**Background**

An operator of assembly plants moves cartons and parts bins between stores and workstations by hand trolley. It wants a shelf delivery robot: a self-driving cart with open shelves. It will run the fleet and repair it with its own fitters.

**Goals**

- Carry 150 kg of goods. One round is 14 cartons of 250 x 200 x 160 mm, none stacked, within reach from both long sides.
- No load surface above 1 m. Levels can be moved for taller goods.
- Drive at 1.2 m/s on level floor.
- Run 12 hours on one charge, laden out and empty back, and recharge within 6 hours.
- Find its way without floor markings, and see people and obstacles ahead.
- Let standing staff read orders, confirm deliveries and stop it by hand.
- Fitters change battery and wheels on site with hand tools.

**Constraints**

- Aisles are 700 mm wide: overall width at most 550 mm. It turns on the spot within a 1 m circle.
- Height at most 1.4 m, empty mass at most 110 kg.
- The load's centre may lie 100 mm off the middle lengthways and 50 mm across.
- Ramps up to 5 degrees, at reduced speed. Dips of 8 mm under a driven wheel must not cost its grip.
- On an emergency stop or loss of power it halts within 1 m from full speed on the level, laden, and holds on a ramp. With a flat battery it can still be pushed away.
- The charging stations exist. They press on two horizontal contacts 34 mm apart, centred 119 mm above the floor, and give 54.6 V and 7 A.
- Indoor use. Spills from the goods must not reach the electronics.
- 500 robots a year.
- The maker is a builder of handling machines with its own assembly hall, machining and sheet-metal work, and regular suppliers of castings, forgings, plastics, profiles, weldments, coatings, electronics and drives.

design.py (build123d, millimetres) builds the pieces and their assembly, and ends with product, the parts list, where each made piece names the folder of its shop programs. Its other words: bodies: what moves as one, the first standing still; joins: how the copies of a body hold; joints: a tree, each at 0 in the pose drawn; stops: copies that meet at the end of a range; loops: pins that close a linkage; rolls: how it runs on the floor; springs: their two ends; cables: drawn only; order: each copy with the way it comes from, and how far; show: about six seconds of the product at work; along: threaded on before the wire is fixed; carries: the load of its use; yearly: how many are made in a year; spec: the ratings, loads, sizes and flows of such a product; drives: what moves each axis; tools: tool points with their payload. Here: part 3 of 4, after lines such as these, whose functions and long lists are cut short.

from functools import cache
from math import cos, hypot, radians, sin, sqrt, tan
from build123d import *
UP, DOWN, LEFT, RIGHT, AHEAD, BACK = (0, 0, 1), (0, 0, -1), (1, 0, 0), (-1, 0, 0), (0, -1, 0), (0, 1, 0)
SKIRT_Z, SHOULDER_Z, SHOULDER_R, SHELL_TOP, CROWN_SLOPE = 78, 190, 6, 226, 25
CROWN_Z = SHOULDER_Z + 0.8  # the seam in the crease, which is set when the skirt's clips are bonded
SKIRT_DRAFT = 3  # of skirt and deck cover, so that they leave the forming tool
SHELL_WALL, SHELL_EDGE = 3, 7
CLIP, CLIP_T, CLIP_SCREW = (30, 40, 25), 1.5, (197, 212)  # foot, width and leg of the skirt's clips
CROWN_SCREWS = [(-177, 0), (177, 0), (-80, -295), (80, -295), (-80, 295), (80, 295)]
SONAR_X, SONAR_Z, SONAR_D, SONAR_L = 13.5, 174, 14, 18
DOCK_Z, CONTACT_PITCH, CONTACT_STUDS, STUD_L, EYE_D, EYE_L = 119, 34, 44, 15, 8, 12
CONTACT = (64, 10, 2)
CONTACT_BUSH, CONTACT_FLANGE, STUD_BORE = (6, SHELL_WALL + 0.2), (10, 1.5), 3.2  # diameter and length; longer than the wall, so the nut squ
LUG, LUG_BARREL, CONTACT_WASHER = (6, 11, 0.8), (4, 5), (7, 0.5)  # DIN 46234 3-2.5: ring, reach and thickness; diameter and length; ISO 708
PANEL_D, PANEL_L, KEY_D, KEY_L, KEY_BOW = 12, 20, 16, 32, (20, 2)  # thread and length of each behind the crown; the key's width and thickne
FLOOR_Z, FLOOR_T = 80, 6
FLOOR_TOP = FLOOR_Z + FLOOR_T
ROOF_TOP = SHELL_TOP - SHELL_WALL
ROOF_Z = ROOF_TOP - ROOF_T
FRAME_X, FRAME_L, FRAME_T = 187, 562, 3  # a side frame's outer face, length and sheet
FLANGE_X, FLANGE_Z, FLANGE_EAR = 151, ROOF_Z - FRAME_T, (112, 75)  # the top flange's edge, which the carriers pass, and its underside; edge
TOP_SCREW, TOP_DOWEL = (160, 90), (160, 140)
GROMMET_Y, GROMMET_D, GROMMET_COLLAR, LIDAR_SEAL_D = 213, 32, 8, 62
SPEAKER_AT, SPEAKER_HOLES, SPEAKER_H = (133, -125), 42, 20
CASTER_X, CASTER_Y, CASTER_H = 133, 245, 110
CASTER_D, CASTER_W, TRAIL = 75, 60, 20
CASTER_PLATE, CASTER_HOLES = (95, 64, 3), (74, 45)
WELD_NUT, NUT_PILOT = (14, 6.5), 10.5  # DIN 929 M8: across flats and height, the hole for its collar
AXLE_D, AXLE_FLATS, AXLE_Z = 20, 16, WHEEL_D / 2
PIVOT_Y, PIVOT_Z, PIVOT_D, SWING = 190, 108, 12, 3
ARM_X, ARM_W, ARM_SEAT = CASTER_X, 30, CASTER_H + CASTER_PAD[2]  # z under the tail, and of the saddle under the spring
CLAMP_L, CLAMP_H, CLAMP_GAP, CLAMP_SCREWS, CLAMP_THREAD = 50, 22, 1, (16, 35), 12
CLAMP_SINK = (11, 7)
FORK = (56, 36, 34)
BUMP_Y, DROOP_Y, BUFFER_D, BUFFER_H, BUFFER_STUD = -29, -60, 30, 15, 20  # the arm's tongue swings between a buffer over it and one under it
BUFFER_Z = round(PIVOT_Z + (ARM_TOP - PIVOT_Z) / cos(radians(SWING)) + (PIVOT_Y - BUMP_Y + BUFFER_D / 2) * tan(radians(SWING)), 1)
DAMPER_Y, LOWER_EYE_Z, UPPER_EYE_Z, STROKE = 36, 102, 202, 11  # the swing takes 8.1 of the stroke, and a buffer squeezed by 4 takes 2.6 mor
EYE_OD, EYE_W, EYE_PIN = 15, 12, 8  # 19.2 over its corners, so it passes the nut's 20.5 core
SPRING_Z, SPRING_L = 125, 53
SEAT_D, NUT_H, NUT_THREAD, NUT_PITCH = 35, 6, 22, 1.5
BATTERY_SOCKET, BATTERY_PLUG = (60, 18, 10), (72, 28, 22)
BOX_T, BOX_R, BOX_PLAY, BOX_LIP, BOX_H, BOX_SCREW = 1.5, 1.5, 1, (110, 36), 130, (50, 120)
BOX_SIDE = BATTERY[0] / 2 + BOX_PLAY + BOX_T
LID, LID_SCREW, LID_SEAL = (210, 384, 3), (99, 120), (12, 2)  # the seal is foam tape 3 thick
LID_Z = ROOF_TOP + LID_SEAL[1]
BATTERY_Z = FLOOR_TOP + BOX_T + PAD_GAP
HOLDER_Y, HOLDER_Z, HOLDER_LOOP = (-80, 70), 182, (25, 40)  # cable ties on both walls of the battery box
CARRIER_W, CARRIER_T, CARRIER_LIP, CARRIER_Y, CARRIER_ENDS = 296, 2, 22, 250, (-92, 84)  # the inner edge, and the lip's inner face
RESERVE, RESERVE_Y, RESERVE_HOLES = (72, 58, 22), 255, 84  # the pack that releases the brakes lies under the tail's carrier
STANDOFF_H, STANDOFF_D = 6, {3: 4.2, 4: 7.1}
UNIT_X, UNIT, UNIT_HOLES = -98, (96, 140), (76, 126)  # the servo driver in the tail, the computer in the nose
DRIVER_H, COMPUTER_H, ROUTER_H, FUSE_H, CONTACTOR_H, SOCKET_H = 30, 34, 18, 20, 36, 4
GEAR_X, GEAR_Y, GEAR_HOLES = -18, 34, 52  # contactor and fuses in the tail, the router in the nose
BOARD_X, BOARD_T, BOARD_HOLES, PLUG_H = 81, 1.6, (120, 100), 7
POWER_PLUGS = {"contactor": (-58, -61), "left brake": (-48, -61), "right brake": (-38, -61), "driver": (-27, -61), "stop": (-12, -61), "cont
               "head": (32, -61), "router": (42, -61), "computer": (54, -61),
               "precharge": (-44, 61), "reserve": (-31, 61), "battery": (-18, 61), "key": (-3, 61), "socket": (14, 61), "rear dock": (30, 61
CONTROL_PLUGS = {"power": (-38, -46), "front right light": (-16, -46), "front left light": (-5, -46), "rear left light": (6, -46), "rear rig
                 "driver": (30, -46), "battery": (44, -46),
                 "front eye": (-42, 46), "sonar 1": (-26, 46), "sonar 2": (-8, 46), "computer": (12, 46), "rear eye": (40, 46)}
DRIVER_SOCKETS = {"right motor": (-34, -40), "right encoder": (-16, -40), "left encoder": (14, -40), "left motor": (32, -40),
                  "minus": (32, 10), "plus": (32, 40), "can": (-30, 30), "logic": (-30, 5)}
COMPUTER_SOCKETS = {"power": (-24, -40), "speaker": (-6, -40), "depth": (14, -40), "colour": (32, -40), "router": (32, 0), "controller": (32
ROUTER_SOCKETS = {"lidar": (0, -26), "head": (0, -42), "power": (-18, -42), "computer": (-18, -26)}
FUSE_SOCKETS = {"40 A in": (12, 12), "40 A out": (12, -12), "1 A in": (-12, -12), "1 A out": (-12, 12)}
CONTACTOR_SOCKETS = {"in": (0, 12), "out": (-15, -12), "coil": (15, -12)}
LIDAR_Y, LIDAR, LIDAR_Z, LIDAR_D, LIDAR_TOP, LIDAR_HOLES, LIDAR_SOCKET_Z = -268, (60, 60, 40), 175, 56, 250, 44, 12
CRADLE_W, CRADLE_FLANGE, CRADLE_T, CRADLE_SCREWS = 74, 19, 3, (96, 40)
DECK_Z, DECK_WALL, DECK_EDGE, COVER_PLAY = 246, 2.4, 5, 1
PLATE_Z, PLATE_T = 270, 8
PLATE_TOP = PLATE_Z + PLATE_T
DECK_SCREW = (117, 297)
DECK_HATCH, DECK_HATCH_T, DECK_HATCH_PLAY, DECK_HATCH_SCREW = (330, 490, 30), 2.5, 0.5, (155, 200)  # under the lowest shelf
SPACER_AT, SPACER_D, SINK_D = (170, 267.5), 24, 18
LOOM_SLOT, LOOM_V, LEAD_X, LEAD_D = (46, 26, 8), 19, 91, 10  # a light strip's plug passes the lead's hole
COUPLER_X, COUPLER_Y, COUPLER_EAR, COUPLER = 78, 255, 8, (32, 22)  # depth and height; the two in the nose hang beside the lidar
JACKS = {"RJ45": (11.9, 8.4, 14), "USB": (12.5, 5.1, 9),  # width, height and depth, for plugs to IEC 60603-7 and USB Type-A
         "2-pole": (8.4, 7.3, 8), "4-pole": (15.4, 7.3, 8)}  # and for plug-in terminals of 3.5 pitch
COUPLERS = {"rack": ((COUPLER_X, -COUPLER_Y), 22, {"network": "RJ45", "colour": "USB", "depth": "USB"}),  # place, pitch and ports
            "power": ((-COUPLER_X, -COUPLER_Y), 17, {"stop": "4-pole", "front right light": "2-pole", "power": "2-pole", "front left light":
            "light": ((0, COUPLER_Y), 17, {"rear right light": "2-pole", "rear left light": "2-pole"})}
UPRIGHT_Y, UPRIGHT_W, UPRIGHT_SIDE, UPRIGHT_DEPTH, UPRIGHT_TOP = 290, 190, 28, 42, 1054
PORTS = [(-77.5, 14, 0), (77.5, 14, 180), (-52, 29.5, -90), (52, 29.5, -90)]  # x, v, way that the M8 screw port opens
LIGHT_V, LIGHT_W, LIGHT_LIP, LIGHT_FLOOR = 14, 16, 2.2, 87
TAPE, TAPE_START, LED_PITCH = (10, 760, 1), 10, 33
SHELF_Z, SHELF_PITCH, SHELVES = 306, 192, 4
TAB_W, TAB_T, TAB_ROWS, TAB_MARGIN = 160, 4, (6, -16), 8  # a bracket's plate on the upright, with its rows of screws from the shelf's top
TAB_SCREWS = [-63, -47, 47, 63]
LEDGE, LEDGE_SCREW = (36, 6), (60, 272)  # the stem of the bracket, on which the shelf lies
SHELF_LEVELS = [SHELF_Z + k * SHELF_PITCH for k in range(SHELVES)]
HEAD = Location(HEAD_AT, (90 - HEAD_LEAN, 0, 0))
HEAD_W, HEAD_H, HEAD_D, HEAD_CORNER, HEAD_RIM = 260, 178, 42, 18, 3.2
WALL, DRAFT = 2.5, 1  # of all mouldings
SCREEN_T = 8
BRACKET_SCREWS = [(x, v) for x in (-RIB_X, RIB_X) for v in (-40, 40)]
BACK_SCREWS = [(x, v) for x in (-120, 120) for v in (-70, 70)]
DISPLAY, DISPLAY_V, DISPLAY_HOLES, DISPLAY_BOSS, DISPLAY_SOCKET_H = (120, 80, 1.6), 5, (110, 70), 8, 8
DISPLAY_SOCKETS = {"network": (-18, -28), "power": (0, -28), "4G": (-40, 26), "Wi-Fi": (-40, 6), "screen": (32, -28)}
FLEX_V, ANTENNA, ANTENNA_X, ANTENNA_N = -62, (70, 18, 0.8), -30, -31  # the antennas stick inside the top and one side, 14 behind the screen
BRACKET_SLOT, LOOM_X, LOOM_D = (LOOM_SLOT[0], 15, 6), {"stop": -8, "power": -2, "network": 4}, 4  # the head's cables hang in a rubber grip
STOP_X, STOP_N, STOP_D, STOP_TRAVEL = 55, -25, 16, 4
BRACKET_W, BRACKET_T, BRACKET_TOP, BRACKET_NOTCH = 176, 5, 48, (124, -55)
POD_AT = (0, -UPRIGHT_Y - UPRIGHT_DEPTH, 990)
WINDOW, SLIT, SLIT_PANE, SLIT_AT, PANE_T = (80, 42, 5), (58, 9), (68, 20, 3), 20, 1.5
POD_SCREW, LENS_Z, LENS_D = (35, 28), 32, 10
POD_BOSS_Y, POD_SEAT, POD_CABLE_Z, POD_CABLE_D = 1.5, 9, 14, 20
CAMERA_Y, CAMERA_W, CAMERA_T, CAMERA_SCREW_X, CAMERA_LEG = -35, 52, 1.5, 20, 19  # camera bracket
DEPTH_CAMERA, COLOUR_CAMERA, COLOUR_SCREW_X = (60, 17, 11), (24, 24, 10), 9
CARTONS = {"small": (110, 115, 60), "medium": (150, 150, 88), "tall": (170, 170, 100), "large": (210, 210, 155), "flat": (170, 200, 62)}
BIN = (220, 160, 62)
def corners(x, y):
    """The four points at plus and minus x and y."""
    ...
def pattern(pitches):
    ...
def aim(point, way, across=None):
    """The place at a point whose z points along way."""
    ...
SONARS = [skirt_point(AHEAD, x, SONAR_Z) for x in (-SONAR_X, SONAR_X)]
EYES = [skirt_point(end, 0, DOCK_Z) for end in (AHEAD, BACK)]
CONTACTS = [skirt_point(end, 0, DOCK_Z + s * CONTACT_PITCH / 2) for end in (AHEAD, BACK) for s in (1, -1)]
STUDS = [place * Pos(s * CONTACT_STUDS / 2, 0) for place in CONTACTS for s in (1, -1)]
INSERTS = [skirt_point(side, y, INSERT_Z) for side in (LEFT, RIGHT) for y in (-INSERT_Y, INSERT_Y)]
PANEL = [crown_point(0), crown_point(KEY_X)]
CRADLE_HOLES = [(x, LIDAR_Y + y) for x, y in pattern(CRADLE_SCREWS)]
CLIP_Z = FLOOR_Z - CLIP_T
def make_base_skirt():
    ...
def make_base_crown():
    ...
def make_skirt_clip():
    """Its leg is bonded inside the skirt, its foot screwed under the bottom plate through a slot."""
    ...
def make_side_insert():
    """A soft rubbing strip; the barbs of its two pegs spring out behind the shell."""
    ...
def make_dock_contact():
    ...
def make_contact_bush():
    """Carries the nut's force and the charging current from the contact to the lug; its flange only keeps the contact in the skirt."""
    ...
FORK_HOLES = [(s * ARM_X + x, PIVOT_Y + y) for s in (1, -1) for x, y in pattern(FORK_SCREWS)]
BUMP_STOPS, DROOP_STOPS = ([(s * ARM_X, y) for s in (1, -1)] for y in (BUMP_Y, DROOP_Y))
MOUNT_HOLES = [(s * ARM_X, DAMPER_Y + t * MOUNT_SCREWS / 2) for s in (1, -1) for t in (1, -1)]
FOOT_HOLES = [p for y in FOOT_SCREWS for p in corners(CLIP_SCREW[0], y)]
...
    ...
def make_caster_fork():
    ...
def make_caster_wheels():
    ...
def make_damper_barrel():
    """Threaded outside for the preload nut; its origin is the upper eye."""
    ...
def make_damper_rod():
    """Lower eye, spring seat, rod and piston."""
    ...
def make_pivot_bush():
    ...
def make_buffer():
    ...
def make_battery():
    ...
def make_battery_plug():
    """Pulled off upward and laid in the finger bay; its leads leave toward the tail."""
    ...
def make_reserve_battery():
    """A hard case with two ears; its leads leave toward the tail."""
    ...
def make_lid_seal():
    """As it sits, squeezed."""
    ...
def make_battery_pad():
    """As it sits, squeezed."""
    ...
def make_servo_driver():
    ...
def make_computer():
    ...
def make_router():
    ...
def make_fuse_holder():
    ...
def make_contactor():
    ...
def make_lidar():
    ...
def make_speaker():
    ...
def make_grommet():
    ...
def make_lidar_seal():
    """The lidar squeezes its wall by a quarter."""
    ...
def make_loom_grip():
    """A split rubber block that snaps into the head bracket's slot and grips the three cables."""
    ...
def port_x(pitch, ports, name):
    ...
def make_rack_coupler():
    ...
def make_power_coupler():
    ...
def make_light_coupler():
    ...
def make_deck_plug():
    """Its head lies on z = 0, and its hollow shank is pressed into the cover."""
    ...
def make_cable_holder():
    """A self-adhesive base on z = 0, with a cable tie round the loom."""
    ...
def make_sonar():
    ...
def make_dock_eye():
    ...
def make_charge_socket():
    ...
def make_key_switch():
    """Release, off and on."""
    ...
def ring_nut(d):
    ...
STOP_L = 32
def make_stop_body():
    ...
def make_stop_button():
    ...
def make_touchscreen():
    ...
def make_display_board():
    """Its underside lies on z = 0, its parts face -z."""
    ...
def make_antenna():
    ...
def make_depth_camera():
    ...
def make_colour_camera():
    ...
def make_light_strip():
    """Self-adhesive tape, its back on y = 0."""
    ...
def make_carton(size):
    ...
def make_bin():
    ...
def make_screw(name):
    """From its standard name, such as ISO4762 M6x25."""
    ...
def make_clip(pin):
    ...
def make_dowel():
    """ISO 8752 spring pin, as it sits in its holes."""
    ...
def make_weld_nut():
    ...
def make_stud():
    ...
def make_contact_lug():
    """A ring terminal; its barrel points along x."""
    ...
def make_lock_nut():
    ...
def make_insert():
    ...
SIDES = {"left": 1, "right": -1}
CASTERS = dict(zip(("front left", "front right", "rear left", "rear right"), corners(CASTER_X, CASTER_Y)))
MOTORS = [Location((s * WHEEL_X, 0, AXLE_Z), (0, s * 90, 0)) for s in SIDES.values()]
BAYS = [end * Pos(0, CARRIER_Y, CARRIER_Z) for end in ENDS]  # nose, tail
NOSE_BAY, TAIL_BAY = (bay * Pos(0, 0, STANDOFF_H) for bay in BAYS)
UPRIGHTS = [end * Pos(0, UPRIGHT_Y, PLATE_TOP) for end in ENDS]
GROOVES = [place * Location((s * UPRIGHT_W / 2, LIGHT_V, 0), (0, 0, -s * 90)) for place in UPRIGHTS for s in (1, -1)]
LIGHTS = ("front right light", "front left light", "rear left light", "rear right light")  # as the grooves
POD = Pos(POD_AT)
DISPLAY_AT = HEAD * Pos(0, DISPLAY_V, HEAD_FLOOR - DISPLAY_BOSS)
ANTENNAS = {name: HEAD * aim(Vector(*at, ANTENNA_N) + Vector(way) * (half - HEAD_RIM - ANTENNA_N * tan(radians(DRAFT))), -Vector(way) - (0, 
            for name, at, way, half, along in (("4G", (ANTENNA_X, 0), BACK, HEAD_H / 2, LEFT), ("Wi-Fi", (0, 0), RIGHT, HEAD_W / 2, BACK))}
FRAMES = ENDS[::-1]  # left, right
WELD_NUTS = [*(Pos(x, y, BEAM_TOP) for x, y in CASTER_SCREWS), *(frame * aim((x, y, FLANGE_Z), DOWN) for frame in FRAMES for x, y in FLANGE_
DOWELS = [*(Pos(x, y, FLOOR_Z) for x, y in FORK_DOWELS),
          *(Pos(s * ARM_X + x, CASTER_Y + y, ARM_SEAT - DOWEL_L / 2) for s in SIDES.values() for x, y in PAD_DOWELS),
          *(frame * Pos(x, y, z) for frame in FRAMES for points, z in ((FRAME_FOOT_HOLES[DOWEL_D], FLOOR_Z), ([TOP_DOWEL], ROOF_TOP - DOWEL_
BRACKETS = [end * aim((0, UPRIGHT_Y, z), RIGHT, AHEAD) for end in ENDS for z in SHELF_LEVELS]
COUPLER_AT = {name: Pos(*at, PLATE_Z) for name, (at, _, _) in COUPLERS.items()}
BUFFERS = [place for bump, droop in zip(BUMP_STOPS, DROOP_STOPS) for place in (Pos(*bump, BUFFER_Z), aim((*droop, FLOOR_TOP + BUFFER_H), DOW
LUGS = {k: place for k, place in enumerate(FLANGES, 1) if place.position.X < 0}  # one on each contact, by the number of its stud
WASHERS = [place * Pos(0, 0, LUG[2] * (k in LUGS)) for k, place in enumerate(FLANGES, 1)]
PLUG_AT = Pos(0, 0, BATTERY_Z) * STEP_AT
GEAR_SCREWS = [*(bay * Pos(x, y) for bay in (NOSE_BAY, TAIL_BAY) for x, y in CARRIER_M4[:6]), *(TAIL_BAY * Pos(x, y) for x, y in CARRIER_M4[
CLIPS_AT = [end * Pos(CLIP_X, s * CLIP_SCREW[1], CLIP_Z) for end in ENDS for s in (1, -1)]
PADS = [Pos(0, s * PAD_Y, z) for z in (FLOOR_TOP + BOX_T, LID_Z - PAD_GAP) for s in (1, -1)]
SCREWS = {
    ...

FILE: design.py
    "Rear caster screw": ("ISO4762 M8x10", [aim((s * ARM_X + x, CASTER_Y + y, CASTER_H - CASTER_PLATE[2]), DOWN) for s in SIDES.values() for x, y in pattern(CASTER_HOLES)]),
    "Pad screw": ("ISO10642 M8x20", [aim((s * ARM_X + x, CASTER_Y + y, CASTER_H), DOWN) for s in SIDES.values() for x, y in PAD_SCREWS]),
    "Frame screw": ("ISO7380 M6x10", [Pos(x, y, FLOOR_TOP + FRAME_T) for x, y in FOOT_HOLES]),
    "Post screw": ("ISO7380 M5x16", [aim((x, y, FLOOR_Z), DOWN) for x, y in POST_HOLES]),
    "Stop post screw": ("ISO7380 M8x16", [Pos(x, y, ROOF_Z) for x, y in BUMP_STOPS]),
    "Top screw": ("ISO7380 M8x16", [Pos(x, y, ROOF_TOP) for x, y in corners(*TOP_SCREW)]),
    "Fork screw": ("ISO7380 M6x40", [Pos(x, y, FLOOR_TOP + FORK[2]) for x, y in FORK_HOLES]),
    "Cap screw": ("ISO4762 M6x25", [aim((s * ARM_X + x, y, AXLE_Z - CLAMP_GAP / 2 - CLAMP_H + CLAMP_SINK[1]), DOWN) for s in SIDES.values() for x, y in pattern(CLAMP_SCREWS)]),
    "Mount screw": ("ISO7380 M6x12", [Pos(x, y, ROOF_Z) for x, y in MOUNT_HOLES]),
    "Box screw": ("ISO7380 M5x8", [Pos(x, y, FLOOR_TOP + BOX_T) for x, y in corners(*BOX_SCREW)]),
    "Lid screw": ("ISO7380 M5x10", [Pos(x, y, LID_Z + LID[2]) for x, y in corners(*LID_SCREW)]),
    "Skirt screw": ("ISO7380 M5x8", [aim((x, y, CLIP_Z), DOWN) for x, y in corners(*CLIP_SCREW)]),
    "Speaker screw": ("ISO7380 M4x8", [Pos(x, y, FLOOR_TOP + 2) for x, y in SPEAKER_SCREWS]),
    "Reserve screw": ("ISO7380 M4x8", [Pos(x, y, FLOOR_TOP + 2) for x, y in RESERVE_SCREWS]),
    "Carrier screw": ("ISO7380 M4x8", [bay * Pos(x, y, CARRIER_T) for bay in BAYS for x, y in CARRIER_SCREWS]),
    "Unit screw": ("ISO7380 M4x8", [place * Pos(0, 0, 2) for place in GEAR_SCREWS]),
    "Board screw": ("ISO7380 M3x6", [bay * Pos(x, y, BOARD_T) for bay in (NOSE_BAY, TAIL_BAY) for x, y in CARRIER_M3]),
    "Lidar screw": ("ISO7380 M4x8", [aim((x, LIDAR_Y + y, LIDAR_Z - CRADLE_T), DOWN) for x, y in pattern((LIDAR_HOLES, LIDAR_HOLES))]),
    "Cradle screw": ("ISO7380 M4x8", [aim((x, y, ROOF_Z - CRADLE_T), DOWN) for x, y in CRADLE_HOLES]),
    "Crown screw": ("ISO7380 M4x8", [Pos(x, y, SHELL_TOP) for x, y in CROWN_SCREWS]),
    "Deck screw": ("ISO10642 M8x70", [Pos(x, y, PLATE_TOP) for x, y in corners(*SPACER_AT)]),
    "Upright screw": ("ISO7380 M8x25", [aim((x, y, PLATE_Z), DOWN) for x, y in PORT_HOLES]),
    "Cover screw": ("ISO7380 M4x8", [Pos(x, y, PLATE_TOP + DECK_WALL) for x, y in corners(*DECK_SCREW)]),

    "Hatch screw": ("ISO7380 M4x8", [Pos(x, y, PLATE_TOP + DECK_HATCH_T) for x, y in corners(*DECK_HATCH_SCREW)]),
    "Coupler screw": ("ISO7380 M4x8", [aim((x, y, PLATE_Z - 2), DOWN) for x, y in COUPLER_HOLES]),
    "Shelf screw": ("ISO7380 M5x12", [place * aim((TAB_T, row, x), LEFT) for place in BRACKETS for row in TAB_ROWS for x in TAB_SCREWS]),
    "Ledge screw": ("ISO7380 M5x10", [Pos(x, y, z) for z in SHELF_LEVELS for x, y in corners(*LEDGE_SCREW)]),
    "Tongue screw": ("ISO7380 M5x12", [UPRIGHTS[1] * aim((x, 0, z), AHEAD) for x, z in CAP_THREADS]),
    "Foot screw": ("ISO7380 M8x20", [FOOT * Pos(x, -v, BRACKET_T) for x, v, _ in PORTS]),
    "Head screw": ("ISO7380 M4x12", [HEAD * aim((x, v, -HEAD_D - BRACKET_T), DOWN) for x, v in BRACKET_SCREWS]),
    "Back screw": ("TAPPING 2.9x13", [HEAD * aim((x, v, -HEAD_D - WALL), DOWN) for x, v in BACK_SCREWS]),
    "Display screw": ("TAPPING 2.9x8", [DISPLAY_AT * aim((x, v, -DISPLAY[2]), DOWN) for x, v in pattern(DISPLAY_HOLES)]),
    "Pod screw": ("ISO4762 M4x50", [aim((s * POD_SCREW[0], -UPRIGHT_Y, POD_AT[2] + POD_SCREW[1]), BACK) for s in (1, -1)]),
    "Camera screw": ("TAPPING 2.9x8", [POD * aim((s * CAMERA_SCREW_X, CAMERA_Y + CAMERA_T, LENS_Z), BACK) for s in (1, -1)]),
    "Depth screw": ("ISO7380 M3x6", [POD * Location(DEPTH_SEAT) * aim((s * CAMERA_SCREW_X, 0, -CAMERA_T), DOWN) for s in (1, -1)]),
    "Colour screw": ("ISO7045 M2x5", [POD * aim((s * COLOUR_SCREW_X, CAMERA_Y, LENS_Z), AHEAD) for s in (1, -1)]),
}

# Cargo: kind, shelf, x, y and what it stands on
CARGO = [("flat", 0, 75, -125, 0), ("medium", 0, 80, -125, CARTONS["flat"][2]), ("flat", 0, -120, -130, 0),
         ("tall", 1, 80, -125, 0), ("tall", 1, -122, -145, 0), ("large", 1, 55, 110, 0),
         ("tall", 2, 80, -125, 0), ("medium", 2, -130, -140, 0), ("medium", 2, 105, 60, 0), ("small", 2, 100, 55, CARTONS["medium"][2]),
         ("medium", 3, 20, -145, 0), ("medium", 3, 75, 45, 0), ("small", 3, 75, 40, CARTONS["medium"][2])]
BIN_AT = (60, 130)


def screws(name):
    standard, places = SCREWS[name]
    return [place * make_screw(standard) for place in places]


def placed(piece, places):
    return [place * piece for place in places]


def on_both_sides(y, z):
    return [Pos(s * ARM_X, y, z) for s in SIDES.values()]


def facing_inward(y, z):
    """On both sides, with x toward the robot's middle, from where the pins go in."""
    return [aim((s * ARM_X, y, z), UP, (-s, 0, 0)) for s in SIDES.values()]


def pin_places(y, z, along):
    """On the axis of a pin of each drive module, z outward, so far from the arm's middle; a clip's mouth faces ahead."""
    return [aim((s * (ARM_X + along), y, z), (s, 0, 0), AHEAD) for s in SIDES.values()]


def cartons(kind):
    return placed(make_carton(CARTONS[kind]), [Pos(x, y, SHELF_LEVELS[shelf] + z) for k, shelf, x, y, z in CARGO if k == kind])


if __name__ == "__main__":
    assembly = Compound(children=[
        Pos(0, 0, FLOOR_Z) * make_bottom_plate(),  # Bottom plate-1
        Pos(0, -CASTER_Y, FLOOR_TOP) * make_caster_beam(),  # Caster beam-1
        *placed(make_side_frame(), FRAMES),  # Side frame
        *placed(make_weld_nut(), WELD_NUTS),  # Weld nut
        *placed(make_stop_post(), [Pos(x, y, BUFFER_Z + BUFFER_H) for x, y in BUMP_STOPS]),  # Stop post
        *placed(make_carrier_post(), [Pos(x, y, FLOOR_TOP) for x, y in POST_HOLES]),  # Carrier post
        Pos(0, 0, ROOF_Z) * make_top_plate(),  # Top plate-1
        *placed(make_caster_plate(), [Pos(x, y, CASTER_H) for x, y in CASTERS.values()]),  # Caster plate
        *placed(make_caster_fork(), [Pos(x, y, CASTER_H) for x, y in CASTERS.values()]),  # Caster fork
        *placed(make_caster_wheels(), [aim((x, y - TRAIL, CASTER_D / 2), LEFT) for x, y in CASTERS.values()]),  # Caster wheels
        *placed(make_pivot_fork(), facing_inward(PIVOT_Y, FLOOR_TOP)),  # Pivot fork
        *placed(make_dowel(), DOWELS),  # Dowel
        *placed(make_swing_arm(), on_both_sides(PIVOT_Y, PIVOT_Z)),  # Swing arm
        *placed(make_caster_pad(), on_both_sides(CASTER_Y, CASTER_H)),  # Caster pad
        *placed(make_pivot_bush(), [aim((s * ARM_X + t * ARM_W / 2, PIVOT_Y, PIVOT_Z), (t, 0, 0)) for s in SIDES.values() for t in (1, -1)]),  # Pivot bush
        *placed(make_pivot_pin(), pin_places(PIVOT_Y, PIVOT_Z, -FORK[0] / 2)),  # Pivot pin
        *placed(make_clip(PIVOT_D), pin_places(PIVOT_Y, PIVOT_Z, FORK[0] / 2 + 0.1)),  # Pivot clip
        *placed(make_axle_cap(), on_both_sides(0, AXLE_Z - CLAMP_GAP / 2)),  # Axle cap
        *placed(make_motor_stator(), MOTORS),  # Motor stator
        *placed(make_motor_rotor(), MOTORS),  # Motor rotor
        *placed(make_motor_tyre(), MOTORS),  # Motor tyre
        *placed(make_motor_brake(), MOTORS),  # Motor brake
        *placed(make_brake_lining(), MOTORS),  # Brake lining
        *placed(make_motor_bearing(), [motor * Pos(0, 0, z) for motor in MOTORS for z in BEARING_Z]),  # Motor bearing
        *placed(make_damper_barrel(), on_both_sides(DAMPER_Y, UPPER_EYE_Z)),  # Damper barrel
        *placed(make_damper_rod(), on_both_sides(DAMPER_Y, LOWER_EYE_Z)),  # Damper rod
        *placed(make_damper_spring(), on_both_sides(DAMPER_Y, SPRING_Z)),  # Damper spring
        *placed(make_preload_nut(), on_both_sides(DAMPER_Y, SPRING_Z + SPRING_L)),  # Preload nut
        *placed(make_damper_mount(), facing_inward(DAMPER_Y, FLANGE_Z)),  # Damper mount
        *placed(make_damper_pin(), [p for z in (LOWER_EYE_Z, UPPER_EYE_Z) for p in pin_places(DAMPER_Y, z, -ARM_W / 2)]),  # Damper pin
        *placed(make_clip(EYE_PIN), [p for z in (LOWER_EYE_Z, UPPER_EYE_Z) for p in pin_places(DAMPER_Y, z, ARM_W / 2 + 0.1)]),  # Damper clip
        *placed(make_buffer(), BUFFERS),  # Buffer
        Pos(0, 0, BATTERY_Z) * make_battery(),  # Battery-1
        PLUG_AT * make_battery_plug(),  # Battery plug-1
        *placed(make_battery_pad(), PADS),  # Battery pad
        Pos(0, 0, LID_Z) * make_battery_lid(),  # Battery lid-1
        Pos(0, 0, ROOF_TOP) * make_lid_seal(),  # Lid seal-1
        Pos(0, 0, FLOOR_TOP) * make_battery_box(),  # Battery box-1
        *placed(make_cable_holder(), [aim((s * BOX_SIDE, y, HOLDER_Z), (s, 0, 0), UP) for s in SIDES.values() for y in HOLDER_Y]),  # Cable holder
        Pos(*SPEAKER_AT, FLOOR_TOP) * make_speaker(),  # Speaker-1
        Pos(0, RESERVE_Y, FLOOR_TOP) * make_reserve_battery(),  # Reserve battery-1
        *placed(make_carrier(), BAYS),  # Carrier
        *placed(tube(STANDOFF_D[4], 4, STANDOFF_H), [place * Pos(0, 0, -STANDOFF_H) for place in GEAR_SCREWS]),  # Unit standoff
        *placed(tube(STANDOFF_D[3], 3, STANDOFF_H), [bay * Pos(x, y) for bay in BAYS for x, y in CARRIER_M3]),  # Board standoff
        NOSE_BAY * Pos(UNIT_X, 0) * make_computer(),  # Computer-1
        NOSE_BAY * Pos(GEAR_X, 0) * make_router(),  # Router-1
        NOSE_BAY * Pos(BOARD_X, 0) * make_controller_board(),  # Controller board-1
        TAIL_BAY * Pos(UNIT_X, 0) * make_servo_driver(),  # Servo driver-1
        TAIL_BAY * Pos(GEAR_X, GEAR_Y) * make_fuse_holder(),  # Fuse holder-1
        TAIL_BAY * Pos(GEAR_X, -GEAR_Y) * make_contactor(),  # Contactor-1
        TAIL_BAY * Pos(BOARD_X, 0) * make_power_board(),  # Power board-1
        Pos(0, LIDAR_Y, LIDAR_Z) * make_lidar_bracket(),  # Lidar bracket-1
        Pos(0, LIDAR_Y, LIDAR_Z) * make_lidar(),  # Lidar-1
        Pos(0, LIDAR_Y, ROOF_TOP) * make_lidar_seal(),  # Lidar seal-1
        *placed(make_grommet(), [Pos(0, s * GROMMET_Y, ROOF_TOP) for s in (-1, 1)]),  # Grommet
        Pos(0, 0, SKIRT_Z) * make_base_skirt(),  # Base skirt-1
        *placed(make_skirt_clip(), CLIPS_AT),  # Skirt clip
        Pos(0, 0, CROWN_Z) * make_base_crown(),  # Base crown-1
        *placed(make_side_insert(), INSERTS),  # Side insert
        *placed(make_sonar(), SONARS),  # Ultrasonic sensor
        *placed(make_dock_eye(), EYES),  # Dock eye
        *placed(make_dock_contact(), CONTACTS),  # Dock contact
        *placed(make_stud(), [p * aim((0, 0, CONTACT[2]), DOWN) for p in STUDS]),  # Contact stud
        *placed(make_contact_bush(), [p * aim((0, 0, 0), DOWN) for p in STUDS]),  # Contact bush
        *placed(make_contact_lug(), LUGS.values()),  # Contact lug
        *placed(tube(CONTACT_WASHER[0], STUD_BORE, CONTACT_WASHER[1]), WASHERS),  # Contact washer
        *placed(make_lock_nut(), [p * Pos(0, 0, CONTACT_WASHER[1]) for p in WASHERS]),  # Contact nut
        PANEL[0] * make_charge_socket(),  # Charge socket-1
        PANEL[1] * make_key_switch(),  # Key switch-1
        PANEL[0] * aim((0, 0, -SHELL_WALL), DOWN) * ring_nut(PANEL_D),  # Panel nut-1
        PANEL[1] * aim((0, 0, -SHELL_WALL - 0.1), DOWN) * ring_nut(KEY_D),  # Key nut-1
        *placed(make_deck_spacer(), [Pos(x, y, ROOF_TOP) for x, y in corners(*SPACER_AT)]),  # Deck spacer
        Pos(0, 0, PLATE_Z) * make_deck_plate(),  # Deck plate-1
        Pos(0, 0, DECK_Z) * make_deck_cover(),  # Deck cover-1
        Pos(0, 0, PLATE_TOP) * make_deck_hatch(),  # Deck hatch-1
        *placed(make_deck_plug(), [Pos(x, y, PLATE_TOP + DECK_WALL) for x, y in corners(*SPACER_AT)]),  # Deck plug
        COUPLER_AT["rack"] * make_rack_coupler(),  # Rack coupler-1
        COUPLER_AT["power"] * make_power_coupler(),  # Power coupler-1
        COUPLER_AT["light"] * make_light_coupler(),  # Light coupler-1
        UPRIGHTS[0] * make_front_upright(),  # Front upright-1
        UPRIGHTS[1] * make_rear_upright(),  # Rear upright-1
        Pos(0, UPRIGHT_Y, UPRIGHT_TOP) * make_rear_cap(),  # Rear cap-1
        *placed(make_light_strip(), [p * Pos(0, LIGHT_FLOOR - UPRIGHT_W / 2, TAPE_START) for p in GROOVES]),  # Light strip
        *placed(make_diffuser(), GROOVES),  # Diffuser
        *placed(make_shelf_bracket(), BRACKETS),  # Shelf bracket
        *placed(make_shelf(), [Pos(0, 0, z) for z in SHELF_LEVELS]),  # Shelf
        FOOT * make_head_bracket(),  # Head bracket-1
        FOOT * Pos(0, -LOOM_V) * make_loom_grip(),  # Loom grip-1
        HEAD * make_head_shell(),  # Head shell-1
        HEAD * make_head_back(),  # Head back-1
        HEAD * make_touchscreen(),  # Touchscreen-1
        DISPLAY_AT * make_display_board(),  # Display board-1
        *placed(make_antenna(), ANTENNAS.values()),  # Antenna
        *placed(make_insert(), [HEAD * aim((x, v, -HEAD_D), DOWN) for x, v in BRACKET_SCREWS]),  # Head insert
        HEAD * STOP_AT * make_stop_body(),  # Stop body-1
        HEAD * STOP_AT * make_stop_button(),  # Stop button-1
        HEAD * STOP_AT * aim((0, 0, -HEAD_RIM), DOWN) * ring_nut(STOP_D),  # Stop nut-1
        POD * make_camera_pod(),  # Camera pod-1
        POD * Location(POD_FACE.offset(-PANE_T)) * make_front_window(),  # Front window-1
        POD * Location(POD_UNDER.offset(-WALL - PANE_T)) * make_slit_window(),  # Slit window-1
        POD * make_camera_bracket(),  # Camera bracket-1
        POD * Location(DEPTH_SEAT) * make_depth_camera(),  # Depth camera-1
        POD * Location(COLOUR_SEAT) * make_colour_camera(),  # Colour camera-1
        *placed(make_insert(), [POD * aim((s * POD_SCREW[0], POD_BOSS_Y, POD_SCREW[1]), BACK) for s in (1, -1)]),  # Pod insert
        *screws("Beam screw"),  # Beam screw
        *screws("Caster screw"),  # Caster screw
        *screws("Rear caster screw"),  # Rear caster screw
        *screws("Pad screw"),  # Pad screw
        *screws("Frame screw"),  # Frame screw
        *screws("Stop post screw"),  # Stop post screw
        *screws("Post screw"),  # Post screw
        *screws("Top screw"),  # Top screw
        *screws("Fork screw"),  # Fork screw
        *screws("Cap screw"),  # Cap screw
        *screws("Mount screw"),  # Mount screw
        *screws("Box screw"),  # Box screw
        *screws("Lid screw"),  # Lid screw
        *screws("Skirt screw"),  # Skirt screw
        *screws("Speaker screw"),  # Speaker screw
        *screws("Reserve screw"),  # Reserve screw
        *screws("Carrier screw"),  # Carrier screw
        *screws("Unit screw"),  # Unit screw
        *screws("Board screw"),  # Board screw
        *screws("Lidar screw"),  # Lidar screw
        *screws("Cradle screw"),  # Cradle screw
        *screws("Crown screw"),  # Crown screw
        *screws("Deck screw"),  # Deck screw
        *screws("Upright screw"),  # Upright screw
        *screws("Cover screw"),  # Cover screw
        *screws("Hatch screw"),  # Hatch screw
        *screws("Coupler screw"),  # Coupler screw
        *screws("Shelf screw"),  # Shelf screw
        *screws("Ledge screw"),  # Ledge screw
        *screws("Tongue screw"),  # Tongue screw
        *screws("Foot screw"),  # Foot screw
        *screws("Head screw"),  # Head screw
        *screws("Back screw"),  # Back screw
        *screws("Display screw"),  # Display screw
        *screws("Pod screw"),  # Pod screw
        *screws("Camera screw"),  # Camera screw
        *screws("Depth screw"),  # Depth screw
        *screws("Colour screw"),  # Colour screw
        *cartons("small"),  # Small carton
        *cartons("medium"),  # Medium carton
        *cartons("tall"),  # Tall carton
        *cartons("large"),  # Large carton
        *cartons("flat"),  # Flat carton
        *placed(make_bin(), [Pos(*BIN_AT, SHELF_Z + k * BIN[2]) for k in range(2)]),  # Bin
    ])


# ---------------------------------------------------------------- cables
#
# Rail      Source                                     Current    Feeds
# 48 V      battery, 40 A fuse, contactor              30 A peak  servo driver, which gives each hub motor 15 A rated
# 48 V aux  battery, 10 A and 4 A fuses, transistor    1.8 A      the three converters and the precharge relay; it rises in 17 ms at 2.2 A, and the key carries 1.3 mA
# precharge relay, 470 ohm, 1 A fuse at the contactor  0.12 A     the driver's capacitors; the controller reads their voltage on this lead
# 12 V A    converter U1                               3 A        computer and its cameras, router, and the lidar over its network cable
# 12 V B    converter U2                               3 A        display computer and controller, each by a resettable fuse; each light strip by one more
# 12 V S    converter U3                               3 A        only the driver's logic and both stop loops, and through these the brakes, contactor and relay
# 5 V       regulator on the controller board          0.1 A      microcontroller, ultrasonic sensors, dock eyes
# charge    dock contacts or socket, each by diodes    7 A        battery, through the 10 A fuse: 5 hours from empty, at 54.6 V
# reserve   11.1 V pack, 3 A resettable fuse           1.6 A      both brakes, only with the key at release; 12 V B keeps it charged, and it lasts an hour
#
# Each hub motor has a phase cable and an encoder cable from its axle's end to the servo driver, and a brake lead to the power board.
# One contact of the stop button feeds both brakes, the contactor and the precharge relay: opened, it cuts the drives from the battery and lets the brakes close.
# The other opens the driver's stop input. Key off, a blown fuse, a flat battery or a dead controller close the brakes too.
# The two brakes hold 32 N m, where 240 kg on 5 degrees ask 17.4. The controller pulls them open at 20 W and holds them by pulses at 5 W.
# To push the robot, the key is turned past off to release. That puts the brakes straight on the reserve pack with the drives dead,
# so it works with the stop pressed, a flat battery, a blown fuse or a dead controller. The key is held there, and off closes them again.
# Standing, it takes 58 W from the pack's 1400 Wh. Driving at 1.2 m/s adds 25 W empty and 66 W laden: 12 hours of laden trips out and empty ones back use 1240 Wh.
# The controller reads the second loop and the driver's voltage, and closes the contactor only after the precharge and after a reset on the screen.
# It reads the dock contacts' voltage as well. A plug in the charging socket grounds its pilot pin, which holds the contactor open whatever the controller does.
# The robot travels nose first, at 0.5 m/s2 at most, and takes ramps at 0.5 m/s. It has no sensor astern, and backs only at a creep, onto its dock or over floor that the lidar has just seen.
# Servo driver and battery talk to the controller on CAN. Ultrasonic sensors, dock eyes and light strips each have a lead to it.
# Controller and both cameras go to the computer by USB; lidar, computer and display computer meet at the router.
# Every lead between base and rack is plugged at a coupler under the deck, within reach through the hatch.
# No cable lies over the battery. Those that end on the skirt are long enough to follow it down to the floor, and the lidar's lets the top plate be lifted by 200.

BEND = 3.6  # radius of a bend, in cable diameters
PORT_Z, CHANNEL_END = PLATE_Z - COUPLER[1] / 2, 156
INNER_LANE, MIDDLE_LANE, OUTER_LANE = 88, 95, 103  # beside the battery
SKIRT_LANE = 341  # inside the skirt's ends


def sockets(place, table, height):
    return {name: place * Pos(x, y, height) for name, (x, y) in table.items()}


POWER = sockets(TAIL_BAY * Pos(BOARD_X, 0), POWER_PLUGS, BOARD_T + PLUG_H)
CONTROL = sockets(NOSE_BAY * Pos(BOARD_X, 0), CONTROL_PLUGS, BOARD_T + PLUG_H)
DRIVER = sockets(TAIL_BAY * Pos(UNIT_X, 0), DRIVER_SOCKETS, DRIVER_H + SOCKET_H)
COMPUTER = sockets(NOSE_BAY * Pos(UNIT_X, 0), COMPUTER_SOCKETS, COMPUTER_H + SOCKET_H)
ROUTER = sockets(NOSE_BAY * Pos(GEAR_X, 0), ROUTER_SOCKETS, ROUTER_H + SOCKET_H)
FUSE = sockets(TAIL_BAY * Pos(GEAR_X, GEAR_Y), FUSE_SOCKETS, FUSE_H + SOCKET_H)
CONTACTOR = sockets(TAIL_BAY * Pos(GEAR_X, -GEAR_Y), CONTACTOR_SOCKETS, CONTACTOR_H + SOCKET_H)
SCREEN = {name: DISPLAY_AT * aim((x, v, -DISPLAY[2] - DISPLAY_SOCKET_H), DOWN) for name, (x, v) in DISPLAY_SOCKETS.items()}


def out(socket, length):
    """The cable's end and its first corner."""
    return [socket.position, (socket * Pos(0, 0, length)).position]


def into(socket, length):
    return out(socket, length)[::-1]


def up(socket, z, shift=0):
    return out(socket * Pos(shift, 0), z - socket.position.Z)


def down(socket, z, shift=0):
    return up(socket, z, shift)[::-1]


def back_of(place, length):
    return place * aim((0, 0, -length), DOWN)


def battery_pole(x):
    return PLUG_AT * aim((x, BATTERY_PLUG[1] / 2, BATTERY_PLUG[2] / 2), BACK)


def port(name, outward=False):
    """The floor of a coupler's socket, on the side of the base's lead or, outward, of the rack's."""
    (x, y), pitch, ports = next(row for row in COUPLERS.values() if name in row[2])
    way, depth = (1 if y > 0 else -1) * (1 if outward else -1), JACKS[ports[name]][2]
    return aim((x + port_x(pitch, ports, name), y + way * (COUPLER[0] / 2 - depth), PORT_Z), (0, way, 0))


def lane(x, z, end=CHANNEL_END):
    """From the tail bay to the nose bay."""
    return [(x, end, z), (x, -end, z)]


def to_coupler(name, x, shift, low, straight):
    """Up through a grommet, across the slot where the lidar is blind, and so far straight into its socket."""
    y = (GROMMET_Y + shift) * (1 if port(name).position.Y > 0 else -1)
    return [(x, y, low), (x, y, SHELL_TOP + 12), *into(port(name), straight)]


def up_the_upright(name, x, v, high):
    """From the coupler along the deck's underside, and through it into the middle chamber."""
    start, y, chamber = port(name, True).position, -UPRIGHT_Y - v, -UPRIGHT_Y - LOOM_V
    return [start, (start.X, y, PORT_Z), (x, y, PORT_Z), (x, y, PLATE_TOP + 40), (x, chamber, PLATE_TOP + 200), (x, chamber, high)]


def from_skirt(place, length, x, y):
    """Out of a fitting, then along the skirt's end: the slack that lets the skirt down."""
    start = back_of(place, length)
    end, corner = out(start, (abs(start.position.Y) - abs(y)) / cos(radians(SKIRT_DRAFT)))
    return [end, corner, (x, y, corner.Z)]


def from_lug(stud, x):
    """Out of a lug's barrel, then along the skirt's end likewise."""
    end, corner = out(LUGS[stud] * aim((LUG[1], 0, LUG_BARREL[0] / 2 + 0.1), LEFT), 8)
    y = SKIRT_LANE * (1 if end.Y > 0 else -1)
    return [end, corner, (corner.X + 18, y, corner.Z), (x, y, corner.Z)]


def cable(d, colour, *route):
    """Rounds the corners of a route."""
    points = [Vector(p) for p in route]
    ways = [(b - a).normalized() for a, b in zip(points, points[1:])]
    through = [(points[0], ways[0])]
    for corner, a, b in zip(points[1:], ways, ways[1:]):
        half = radians(a.get_angle(b)) / 2
        if half > 0.01:
            reach, rise = BEND * d * tan(half), BEND * d * (1 / cos(half) - 1)
            through += [(corner - a * reach, a), *[(corner + (b - a).normalized() * rise, (a + b).normalized())] * (half > 0.4), (corner + b * reach, b)]
    return {"d": d, "finish": f"{colour} rubber", "through": [["frame", list(p), list(way)] for p, way in [*through, (points[-1], ways[-1])]]}


def motor_cable(d, colour, side, y, z, *route):
    """Out of the axle's end and up, then in a free loop to its lane."""
    s = SIDES[side]
    end, x = s * (ARM_X - ARM_W / 2), s * (MIDDLE_LANE - 1)
    on_arm, on_frame = cable(d, colour, (end, y, AXLE_Z), (x, y, AXLE_Z), (x, y, AXLE_Z + 25)), cable(d, colour, (x, HOLDER_Y[1] - 4, z), *route)
    return on_frame | {"through": [[f"{side} arm", *rest] for _, *rest in on_arm["through"]] + on_frame["through"]}


def light_lead(name, groove):
    """A light strip's own lead, from its foot through the deck to the coupler."""
    foot = (groove * Pos(0, LIGHT_FLOOR - UPRIGHT_W / 2 + TAPE[2] + 0.5, TAPE_START)).position
    return cable(2.4, "white", *out(port(name, True), 24), (foot.X, foot.Y, PORT_Z - 7), foot)

def antenna_lead(name, *route):
    return cable(1.2, "grey", *out(ANTENNAS[name] * Pos(0, 0, ANTENNA[2]), 8), *((HEAD * Pos(p)).position for p in route), *into(SCREEN[name], 10))


CABLES = [
    # 48 V to the drives
    cable(5, "red", *out(battery_pole(9), 20), (14, 262, 192), *down(FUSE["40 A in"], 192)),
    cable(5, "red", *up(FUSE["40 A out"], 201), *down(CONTACTOR["in"], 201)),
    cable(5, "red", *up(CONTACTOR["out"], 201, -3), *down(DRIVER["plus"], 201)),
    cable(5, "black", *out(battery_pole(-9), 22), (-54, 190, 195), *down(DRIVER["minus"], 195)),
    motor_cable(5.5, "black", "left", 5, 166, (94, 166, 158), (-66, 166, 158), (-66, 166, 199), *down(DRIVER["left motor"], 199)),
    motor_cable(4, "grey", "left", -1, 173, (94, 120, 173), (94, 175, 165), (-84, 175, 158), (-84, 175, 191), *down(DRIVER["left encoder"], 191)),
    motor_cable(5.5, "black", "right", 5, 166, (-94, 110, 166), (-132, 170, 198), *down(DRIVER["right motor"], 198)),
    motor_cable(4, "grey", "right", -1, 173, (-94, 140, 173), (-114, 180, 191), *down(DRIVER["right encoder"], 191)),
    # to the power board
    motor_cable(3, "brown", "left", -6, 180, (94, 158, 180), (40, 160, 178), *down(POWER["left brake"], 176)),
    motor_cable(3, "brown", "right", -6, 180, (-94, 158, 180), (-50, 158, 172), (20, 168, 171), *down(POWER["right brake"], 169)),
    cable(4.5, "red", *out(battery_pole(27), 20), (46, 200, 192), *down(POWER["battery"], 192)),
    cable(3.5, "black", *up(CONTACTOR["coil"], 200), *down(POWER["contactor"], 200)),
    cable(5, "red", *up(CONTACTOR["out"], 201, 3), *down(FUSE["1 A in"], 201)),
    cable(2.4, "red", *up(FUSE["1 A out"], 180), (-12, 308, 180), *down(POWER["precharge"], 180)),
    cable(4.5, "black", *out(back_of(PANEL[0], PANEL_L), 14), (40, 298, 184), *down(POWER["socket"], 184)),
    cable(4, "black", *out(back_of(PANEL[1], KEY_L), 18), (-40, 303, 206), *down(POWER["key"], 206)),
    *(cable(2, colour, *out(aim((20 + x, RESERVE_Y + RESERVE[1] / 2, FLOOR_TOP + 9), BACK), 20), (50 + x, 325, 95), (50 + x, SKIRT_LANE + 5, 95), (50 + x, SKIRT_LANE + 5, 170),
            *down(POWER["reserve"], 170, x)) for colour, x in (("red", -1.5), ("black", 1.5))),
    cable(3, "red", *from_lug(5, 98), (98, SKIRT_LANE, 170), *down(POWER["rear dock"], 170, -2)),
    cable(3, "black", *from_lug(7, 110), (110, SKIRT_LANE, 164), *down(POWER["rear dock"], 164, 2)),
    cable(3, "red", *from_lug(2, 112), (112, -SKIRT_LANE, 170), (112, -320, 191), (112, -180, 191), (OUTER_LANE, -130, 186),
          (OUTER_LANE, 210, 186), *down(POWER["front dock"], 186, -2)),
    cable(3, "black", *from_lug(4, 116), (116, -SKIRT_LANE, 165), (116, -318, 186), (116, -180, 186), (OUTER_LANE, -130, 180),
          (OUTER_LANE, 200, 180), *down(POWER["front dock"], 180, 2)),
    # 12 V and the stop loops
    cable(4.5, "black", *up(POWER["computer"], 198), *lane(OUTER_LANE, 198, 130), *down(COMPUTER["power"], 198)),
    cable(3.5, "black", *up(POWER["router"], 192), *lane(OUTER_LANE, 192, 150), *down(ROUTER["power"], 192)),
    cable(5, "grey", *up(POWER["controller"], 188), *lane(INNER_LANE, 188, 152), (-10, -182, 188), *down(CONTROL["power"], 188)),
    cable(3.5, "yellow", *up(POWER["driver"], 208), (20, 246, 208), *down(DRIVER["logic"], 208)),
    cable(4, "black", *up(POWER["head"], 198), *lane(MIDDLE_LANE, 198, 162), *to_coupler("power", -3, -2, 198, 48)),
    cable(4, "yellow", *up(POWER["stop"], 198), *lane(INNER_LANE, 198), *to_coupler("stop", -1, -9, 198, 55)),
    cable(LOOM_D, "black", *up_the_upright("power", LOOM_X["power"], 19, 1080), *into(SCREEN["power"], 25)),
    cable(LOOM_D, "yellow", *up_the_upright("stop", LOOM_X["stop"], 26, 1080), *into(back_of(HEAD * STOP_AT, STOP_L), 25)),
    # data
    cable(4, "blue", *up(ROUTER["head"], 180), *to_coupler("network", 2, 4, 206, 53)),
    cable(LOOM_D, "blue", *up_the_upright("network", LOOM_X["network"], 19, 1080), *into(SCREEN["network"], 25)),
    cable(4, "blue", *out(aim((0, LIDAR_Y + LIDAR[1] / 2 + SOCKET_H, LIDAR_Z + LIDAR_SOCKET_Z), BACK), 58), (-60, -174, 176), (-60, -168, 145), (24, -168, 145), (24, -168, 200),
          *down(ROUTER["lidar"], 200)),
    cable(4, "blue", *up(ROUTER["computer"], 195), *down(COMPUTER["router"], 195)),
    cable(3, "black", *up(COMPUTER["depth"], 204), (50, -220, 204), *to_coupler("depth", 8, 5, 204, 56)),
    cable(3, "black", *up(COMPUTER["colour"], 202), *to_coupler("colour", 7, -3, 202, 52)),
    cable(3, "black", *up_the_upright("depth", 15, 28, 900), (15, -UPRIGHT_Y - LOOM_V - 9, 930), (0, -UPRIGHT_Y - LOOM_V - 9, 965),
          (0, -UPRIGHT_Y - LOOM_V - 9, 1001), *into(POD * back_of(Location(DEPTH_SEAT), 0), 19)),
    cable(3, "black", *up_the_upright("colour", 10, 24, 960), (4, -UPRIGHT_Y - LOOM_V - 5, 985), (4, -UPRIGHT_Y - LOOM_V - 5, 1009),
          *into(POD * Pos(4, 0, -9) * back_of(Location(COLOUR_SEAT), COLOUR_CAMERA[2]), 6)),
    cable(3.5, "black", *up(COMPUTER["controller"], 194), (45, -316, 194), (-70, -316, 181), *down(CONTROL["computer"], 181)),
    cable(3, "black", *up(Pos(*SPEAKER_AT, FLOOR_TOP + SPEAKER_H), 205), *down(COMPUTER["speaker"], 205)),
    cable(3.5, "violet", *up(DRIVER["can"], 198), *lane(-OUTER_LANE, 198, 180), *down(CONTROL["driver"], 198)),
    cable(3.5, "violet", *out(battery_pole(-27), 15), (-INNER_LANE, 156, 187), (-INNER_LANE, -160, 187), *down(CONTROL["battery"], 180)),
    cable(3, "black", *from_skirt(SONARS[0], SONAR_L, -125, -333), (-125, -310, 168), (-95, -310, 166), *down(CONTROL["sonar 2"], 166)),
    cable(3, "black", *from_skirt(SONARS[1], SONAR_L, 65, -333), (65, -311, 168), (-35, -311, 165), *down(CONTROL["sonar 1"], 165)),
    cable(2.4, "grey", *from_skirt(EYES[0], EYE_L, -100, -SKIRT_LANE - 3), (-100, -SKIRT_LANE, 160), (-44, -SKIRT_LANE + 4, 160), *down(CONTROL["front eye"], 160)),
    cable(2.4, "grey", *from_skirt(EYES[1], EYE_L, -122, SKIRT_LANE), (-122, SKIRT_LANE - 2, 170), (-OUTER_LANE, 305, 192), (-OUTER_LANE, -240, 192),
          *down(CONTROL["rear eye"], 192)),
    # lights
    cable(2.4, "white", *up(CONTROL["front right light"], 204), *to_coupler("front right light", -10, -2, 204, 42)),
    cable(2.4, "white", *up(CONTROL["front left light"], 200), (-50, -218, 200), *to_coupler("front left light", -4, 9, 200, 34)),
    cable(2.4, "white", *up(CONTROL["rear left light"], 198), *lane(-INNER_LANE, 198, 152)[::-1], (-50, 178, 207), *to_coupler("rear left light", 4, -3, 207, 36)),
    cable(2.4, "white", *up(CONTROL["rear right light"], 198), *lane(-MIDDLE_LANE, 198, 160)[::-1], (-60, 184, 207), *to_coupler("rear right light", -4, 3, 207, 32)),
    *(light_lead(name, groove) for name, groove in zip(LIGHTS, GROOVES)),
    # in the head: the screen's flat cable and the antennas' leads
    cable(0.5, "white", *out(HEAD * aim((DISPLAY_SOCKETS["screen"][0], FLEX_V, -SCREEN_T), DOWN), 26), *into(SCREEN["screen"], 6)),
    antenna_lead("4G"),
    antenna_lead("Wi-Fi", (-100, 0, -39), (-55, 0, -39)),
]


# ---------------------------------------------------------------- the product


def copies(name, *numbers):
    """Copies of a piece by their numbers; all of a kind of screw if none is given."""
    return [f"{name}-{k}" for k in numbers or range(1, len(SCREWS[name][1]) + 1)]


def first(name, count):
    return copies(name, *range(1, count + 1))


def made(name, material, finish, **more):
    return {name: {"folder": name.lower().replace(" ", "_"), "material": material, "finish": finish, **more}}


def bought(name, what, finish, grams, material="plastic", **more):
    return {name: {"bought": what, "finish": finish, "material": material, "grams": grams, **more}}


def thread(d, pitch, start, end, male=False):
    return {"male": male, "d": d, "pitch": pitch, "from": list(start), "to": list(end)}


def put(names, way, travel):
    return {"put": [names] if isinstance(names, str) else names, "from": list(way), "travel": travel}


def axis_of(place):
    return tuple(Plane(place).z_dir)


def against(way):
    return tuple(-v for v in way)


def drive(name, *numbers):
    """The step that drives these screws, along their own axis."""
    standard, places = SCREWS[name]
    return put(copies(name, *numbers), axis_of(places[numbers[0] - 1 if numbers else 0]), float(standard.split("x")[1]) + 4)


STEEL, TURNING, STAINLESS, SHELL = "mild steel S235", "free-cutting steel 11SMnPb30", "stainless steel 303", "PC-ABS"
COVER, BRASS = "ABS V0", "brass C360"  # flame-retardant round the charging inlets
ALUMINIUM, SHEET, EXTRUDED = "aluminium 6061-T6", "aluminium 5052-H32", "aluminium 6063-T6"
MOTOR = "hub servo motor 6.5 inch 48 V 350 W 20 Nm with spring-applied brake 16 Nm 12 V 10 W, Hall sensors and 1024-line encoder, IP65"
CASTER = "twin-wheel swivel castor 75 mm, polyurethane, ball races, 100 kg"
DAMPER = "oil damper 100 mm eye to eye, 22 mm stroke"
STOP = "emergency stop button 16 mm, latching, twist release, 2 NC, 5 A"

PIECES = {
    **made("Bottom plate", STEEL, "black paint"), **made("Caster beam", STEEL, "black paint"), **made("Top plate", STEEL, "black paint"),
    **made("Side frame", STEEL, "black paint"), **made("Caster pad", STEEL, "black paint"),
    **made("Stop post", TURNING, "zinc steel"), **made("Carrier post", TURNING, "zinc steel"), **made("Deck spacer", TURNING, "zinc steel"),
    **made("Pivot fork", ALUMINIUM, "black anodised aluminium"), **made("Swing arm", ALUMINIUM, "black anodised aluminium"), **made("Axle cap", ALUMINIUM, "black anodised aluminium"),
    **made("Damper mount", ALUMINIUM, "aluminium"), **made("Pivot pin", STAINLESS, "stainless steel"), **made("Damper pin", STAINLESS, "stainless steel"),
    **made("Damper spring", "spring steel", "blackened steel"), **made("Preload nut", ALUMINIUM, "aluminium", threads=[thread(NUT_THREAD, NUT_PITCH, (0, 0, 0), (0, 0, NUT_H))]),
    **made("Battery box", "steel DC01", "zinc steel"), **made("Battery lid", STEEL, "black paint"),
    **made("Carrier", SHEET, "aluminium"), **made("Lidar bracket", SHEET, "aluminium"),
    **made("Power board", "FR4", "green plastic"), **made("Controller board", "FR4", "green plastic"),
    **made("Base skirt", COVER, "white plastic"), **made("Base crown", COVER, "white plastic"), **made("Skirt clip", "steel DC01", "zinc steel"),
    **made("Side insert", "TPE", "#6e6e6e plastic"), **made("Dock contact", "brass C260", "nickel"), **made("Contact bush", BRASS, "nickel"),
    **made("Deck plate", STEEL, "black paint"), **made("Deck cover", "ABS", "white plastic"), **made("Deck hatch", "ABS", "white plastic"),
    **made("Front upright", EXTRUDED, "white paint"), **made("Rear upright", EXTRUDED, "white paint"),
    **made("Diffuser", "PC", "#a8e0ff plastic"),
    **made("Rear cap", SHELL, "white plastic"), **made("Shelf", SHEET, "white paint"), **made("Shelf bracket", EXTRUDED, "white paint"),
    **made("Head bracket", STEEL, "white paint"), **made("Head shell", SHELL, "white plastic"), **made("Head back", SHELL, "white plastic"),
    **made("Camera pod", SHELL, "white plastic"), **made("Camera bracket", SHEET, "aluminium"),
    **made("Front window", "acrylic", "black plastic"), **made("Slit window", "acrylic", "black plastic"),  # both look black and let their camera's light through
    **bought("Motor stator", MOTOR, "steel", 1600, "steel"), **bought("Motor rotor", MOTOR, "black paint", 2100, "aluminium"),
    **bought("Motor tyre", MOTOR, "black rubber", 400, "rubber"), **bought("Motor bearing", MOTOR, "steel", 70, "steel"),
    **bought("Motor brake", MOTOR, "steel", 750, "steel"), **bought("Brake lining", MOTOR, "dark grey plastic", 30),
    **bought("Caster plate", CASTER, "black paint", 280, "steel"), **bought("Caster fork", CASTER, "black plastic", 110), **bought("Caster wheels", CASTER, "black plastic", 230),
    **bought("Damper barrel", DAMPER, "black paint", 90, "steel", threads=[thread(NUT_THREAD, NUT_PITCH, (0, 0, -13), (0, 0, -28), True)]),
    **bought("Damper rod", DAMPER, "chrome", 75, "steel"),
    **bought("Dowel", "spring pin ISO 8752 5 x 12", "blackened steel", 1, "steel"),
    **bought("Weld nut", "weld nut DIN 929 M8", "black paint", 5, "steel", threads=[thread(8, 1.25, (0, 0, -0.8), (0, 0, WELD_NUT[1] - 0.8))]),
    **bought("Pivot bush", "flanged plain bush 12 x 14 x 12, steel with a PTFE lining", "steel", 5, "steel"),
    **bought("Buffer", "rubber buffer 30 x 15 with M8 stud, 500 N/mm", "black rubber", 28, "rubber",
             threads=[thread(8, 1.25, (0, 0, BUFFER_H), (0, 0, BUFFER_H + BUFFER_STUD), True)]),
    **bought("Battery", "lithium-ion battery pack 48 V 30 Ah, 13S6P of 21700 cells, with protection board, thermistor and CAN", "#28508c plastic", 9000),
    **bought("Reserve battery", "lithium-ion battery pack 11.1 V 2.6 Ah, 3S of 18650 cells, with protection board and thermistor", "#28508c plastic", 170),
    **bought("Battery pad", "self-adhesive EPDM foam tape 40 x 12, cut 120 long", "black rubber", 8, "foam"),
    **bought("Battery plug", "keyed right-angle battery connector 60 V, 2 poles 50 A and 4 poles 10 A, shrouded", "dark grey plastic", 60),
    **bought("Lid seal", "self-adhesive EPDM foam tape 12 x 3, laid round the lid's edge", "black rubber", 6, "foam"),
    **bought("Speaker", "speaker 4 ohm 5 W", "black plastic", 60),
    **bought("Computer", "fanless navigation computer 12 V 15 W with audio amplifier", "dark grey paint", 600, "aluminium"),
    **bought("Router", "Ethernet router 12 V 2 W, powers the lidar over its cable", "dark grey paint", 180, "steel"),
    **bought("Servo driver", "two-channel hub servo driver 48 V, 15 A rated and 30 A peak a channel, CAN, 12 V logic supply, stop input that shorts the windings", "black paint", 450, "aluminium"),
    **bought("Fuse holder", "two-way bolt-down fuse holder with a 40 A and a 1 A fuse, 58 V", "black plastic", 70),
    **bought("Contactor", "DC contactor 50 A 60 V, coil 12 V 3 W", "black plastic", 190),
    **bought("Lidar", "lidar 905 nm, 270 degrees, 25 m, 12 V 2 W", "black plastic", 170,
             threads=[thread(4, 0.7, (x, y, 0), (x, y, 8)) for x, y in pattern((LIDAR_HOLES, LIDAR_HOLES))]),
    **bought("Cable holder", "self-adhesive cable clamp with a cable tie", "white plastic", 2),
    **bought("Grommet", "rubber collar grommet for a 32 mm hole", "black rubber", 6, "rubber"),
    **bought("Lidar seal", "rubber grommet for a 62 mm hole, bore 54", "black rubber", 9, "rubber"),
    **bought("Loom grip", "split rubber cable grommet for three 4 mm cables", "black rubber", 9, "rubber"),
    **bought("Rack coupler", "feed-through connector block: one RJ45 and two USB Type-A", "black plastic", 50),
    **bought("Power coupler", "feed-through connector block 30 V 5 A: one 4-pole and three 2-pole keyed terminals", "black plastic", 40),
    **bought("Light coupler", "feed-through connector block 30 V 5 A: two 2-pole keyed terminals", "black plastic", 22),
    **bought("Deck plug", "push-in blanking plug for a 19 mm hole, LDPE", "white plastic", 1),
    **bought("Contact lug", "crimp ring terminal DIN 46234 3-2.5, tinned", "zinc steel", 1, "copper"),
    **bought("Ultrasonic sensor", "ultrasonic sensor 40 kHz 5 V in a rubber sleeve", "black rubber", 6, "rubber"),
    **bought("Dock eye", "infrared dock receiver 5 V in a rubber sleeve", "light grey plastic", 2, "rubber"),
    **bought("Charge socket", "panel charging socket M12 with flap and pilot pin, 60 V 10 A", "light grey plastic", 14, threads=[thread(PANEL_D, 1, (0, 0, 0), (0, 0, -PANEL_L), True)]),
    **bought("Key switch", "key switch M16, three positions, three poles, 60 V 3 A, with its key", "chrome", 35, "zinc", threads=[thread(KEY_D, 1, (0, 0, 0), (0, 0, -KEY_L), True)]),
    **bought("Key nut", "panel nut M16x1", "nickel", 3, "brass", threads=[thread(KEY_D, 1, (0, 0, 0), (0, 0, 3))]),
    **bought("Panel nut", "panel nut M12x1", "nickel", 2, "brass", threads=[thread(PANEL_D, 1, (0, 0, 0), (0, 0, 3))]),
    **bought("Light strip", "blue LED strip 12 V 3 W, self-adhesive", "#3c78ff plastic", 14),
    **bought("Touchscreen", "10.1 inch touchscreen display with black cover glass, 3 W", "black plastic", 480, "glass"),
    **bought("Display board", "Android display computer 12 V 5 W with 4G, Wi-Fi and Bluetooth", "green plastic", 95),
    **bought("Antenna", "self-adhesive wideband film antenna for 4G or for Wi-Fi and Bluetooth", "black plastic", 2),
    **bought("Stop body", STOP, "black plastic", 14, threads=[thread(STOP_D, 1, (0, 0, 0), (0, 0, -STOP_L), True)]), **bought("Stop button", STOP, "#e0281e plastic", 6),
    **bought("Stop nut", "panel nut M16x1", "black plastic", 1, threads=[thread(STOP_D, 1, (0, 0, 0), (0, 0, 3))]),
    **bought("Depth camera", "depth camera, USB 5 V 2 W", "black plastic", 25,
             threads=[thread(3, 0.5, (s * CAMERA_SCREW_X, 0, 0), (s * CAMERA_SCREW_X, 0, 6)) for s in (1, -1)]),
    **bought("Colour camera", "colour camera, USB 5 V 1 W", "black plastic", 10,
             threads=[thread(2, 0.4, (s * COLOUR_SCREW_X, 0, 0), (s * COLOUR_SCREW_X, 0, -5)) for s in (1, -1)]),
    **{name: {"bought": what} for name, what in {
        "Pivot clip": "DIN6799 9", "Damper clip": "DIN6799 6", "Unit standoff": "STANDOFF M4x6", "Board standoff": "STANDOFF M3x6",
        "Contact stud": f"STUD M3x{STUD_L}", "Contact washer": "ISO7089 M3", "Contact nut": "ISO10511 M3", "Head insert": "INSERT M4x8", "Pod insert": "INSERT M4x8"}.items()},
    **{name: {"bought": standard} for name, (standard, _) in SCREWS.items()},
    **{f"{kind.title()} carton": {"bought": "carton {} x {} x {}".format(*size), "finish": "#b08858 paint", "material": "card", "prop": True} for kind, size in CARTONS.items()},
    **bought("Bin", "stacking parts bin", "#2a2a2e plastic", 180, prop=True),
}
for name in ("Shelf screw", "Cap screw", "Fork screw", "Cover screw"):
    PIECES[name]["finish"] = "blackened steel"

BODIES, JOINTS, STOPS, LOOPS, SPRINGS, DRIVES, JOINS, MODULES, FRAME_STEPS, MOTOR_STEPS = {"frame": []}, [], [], [], [], [], [], [], [], []
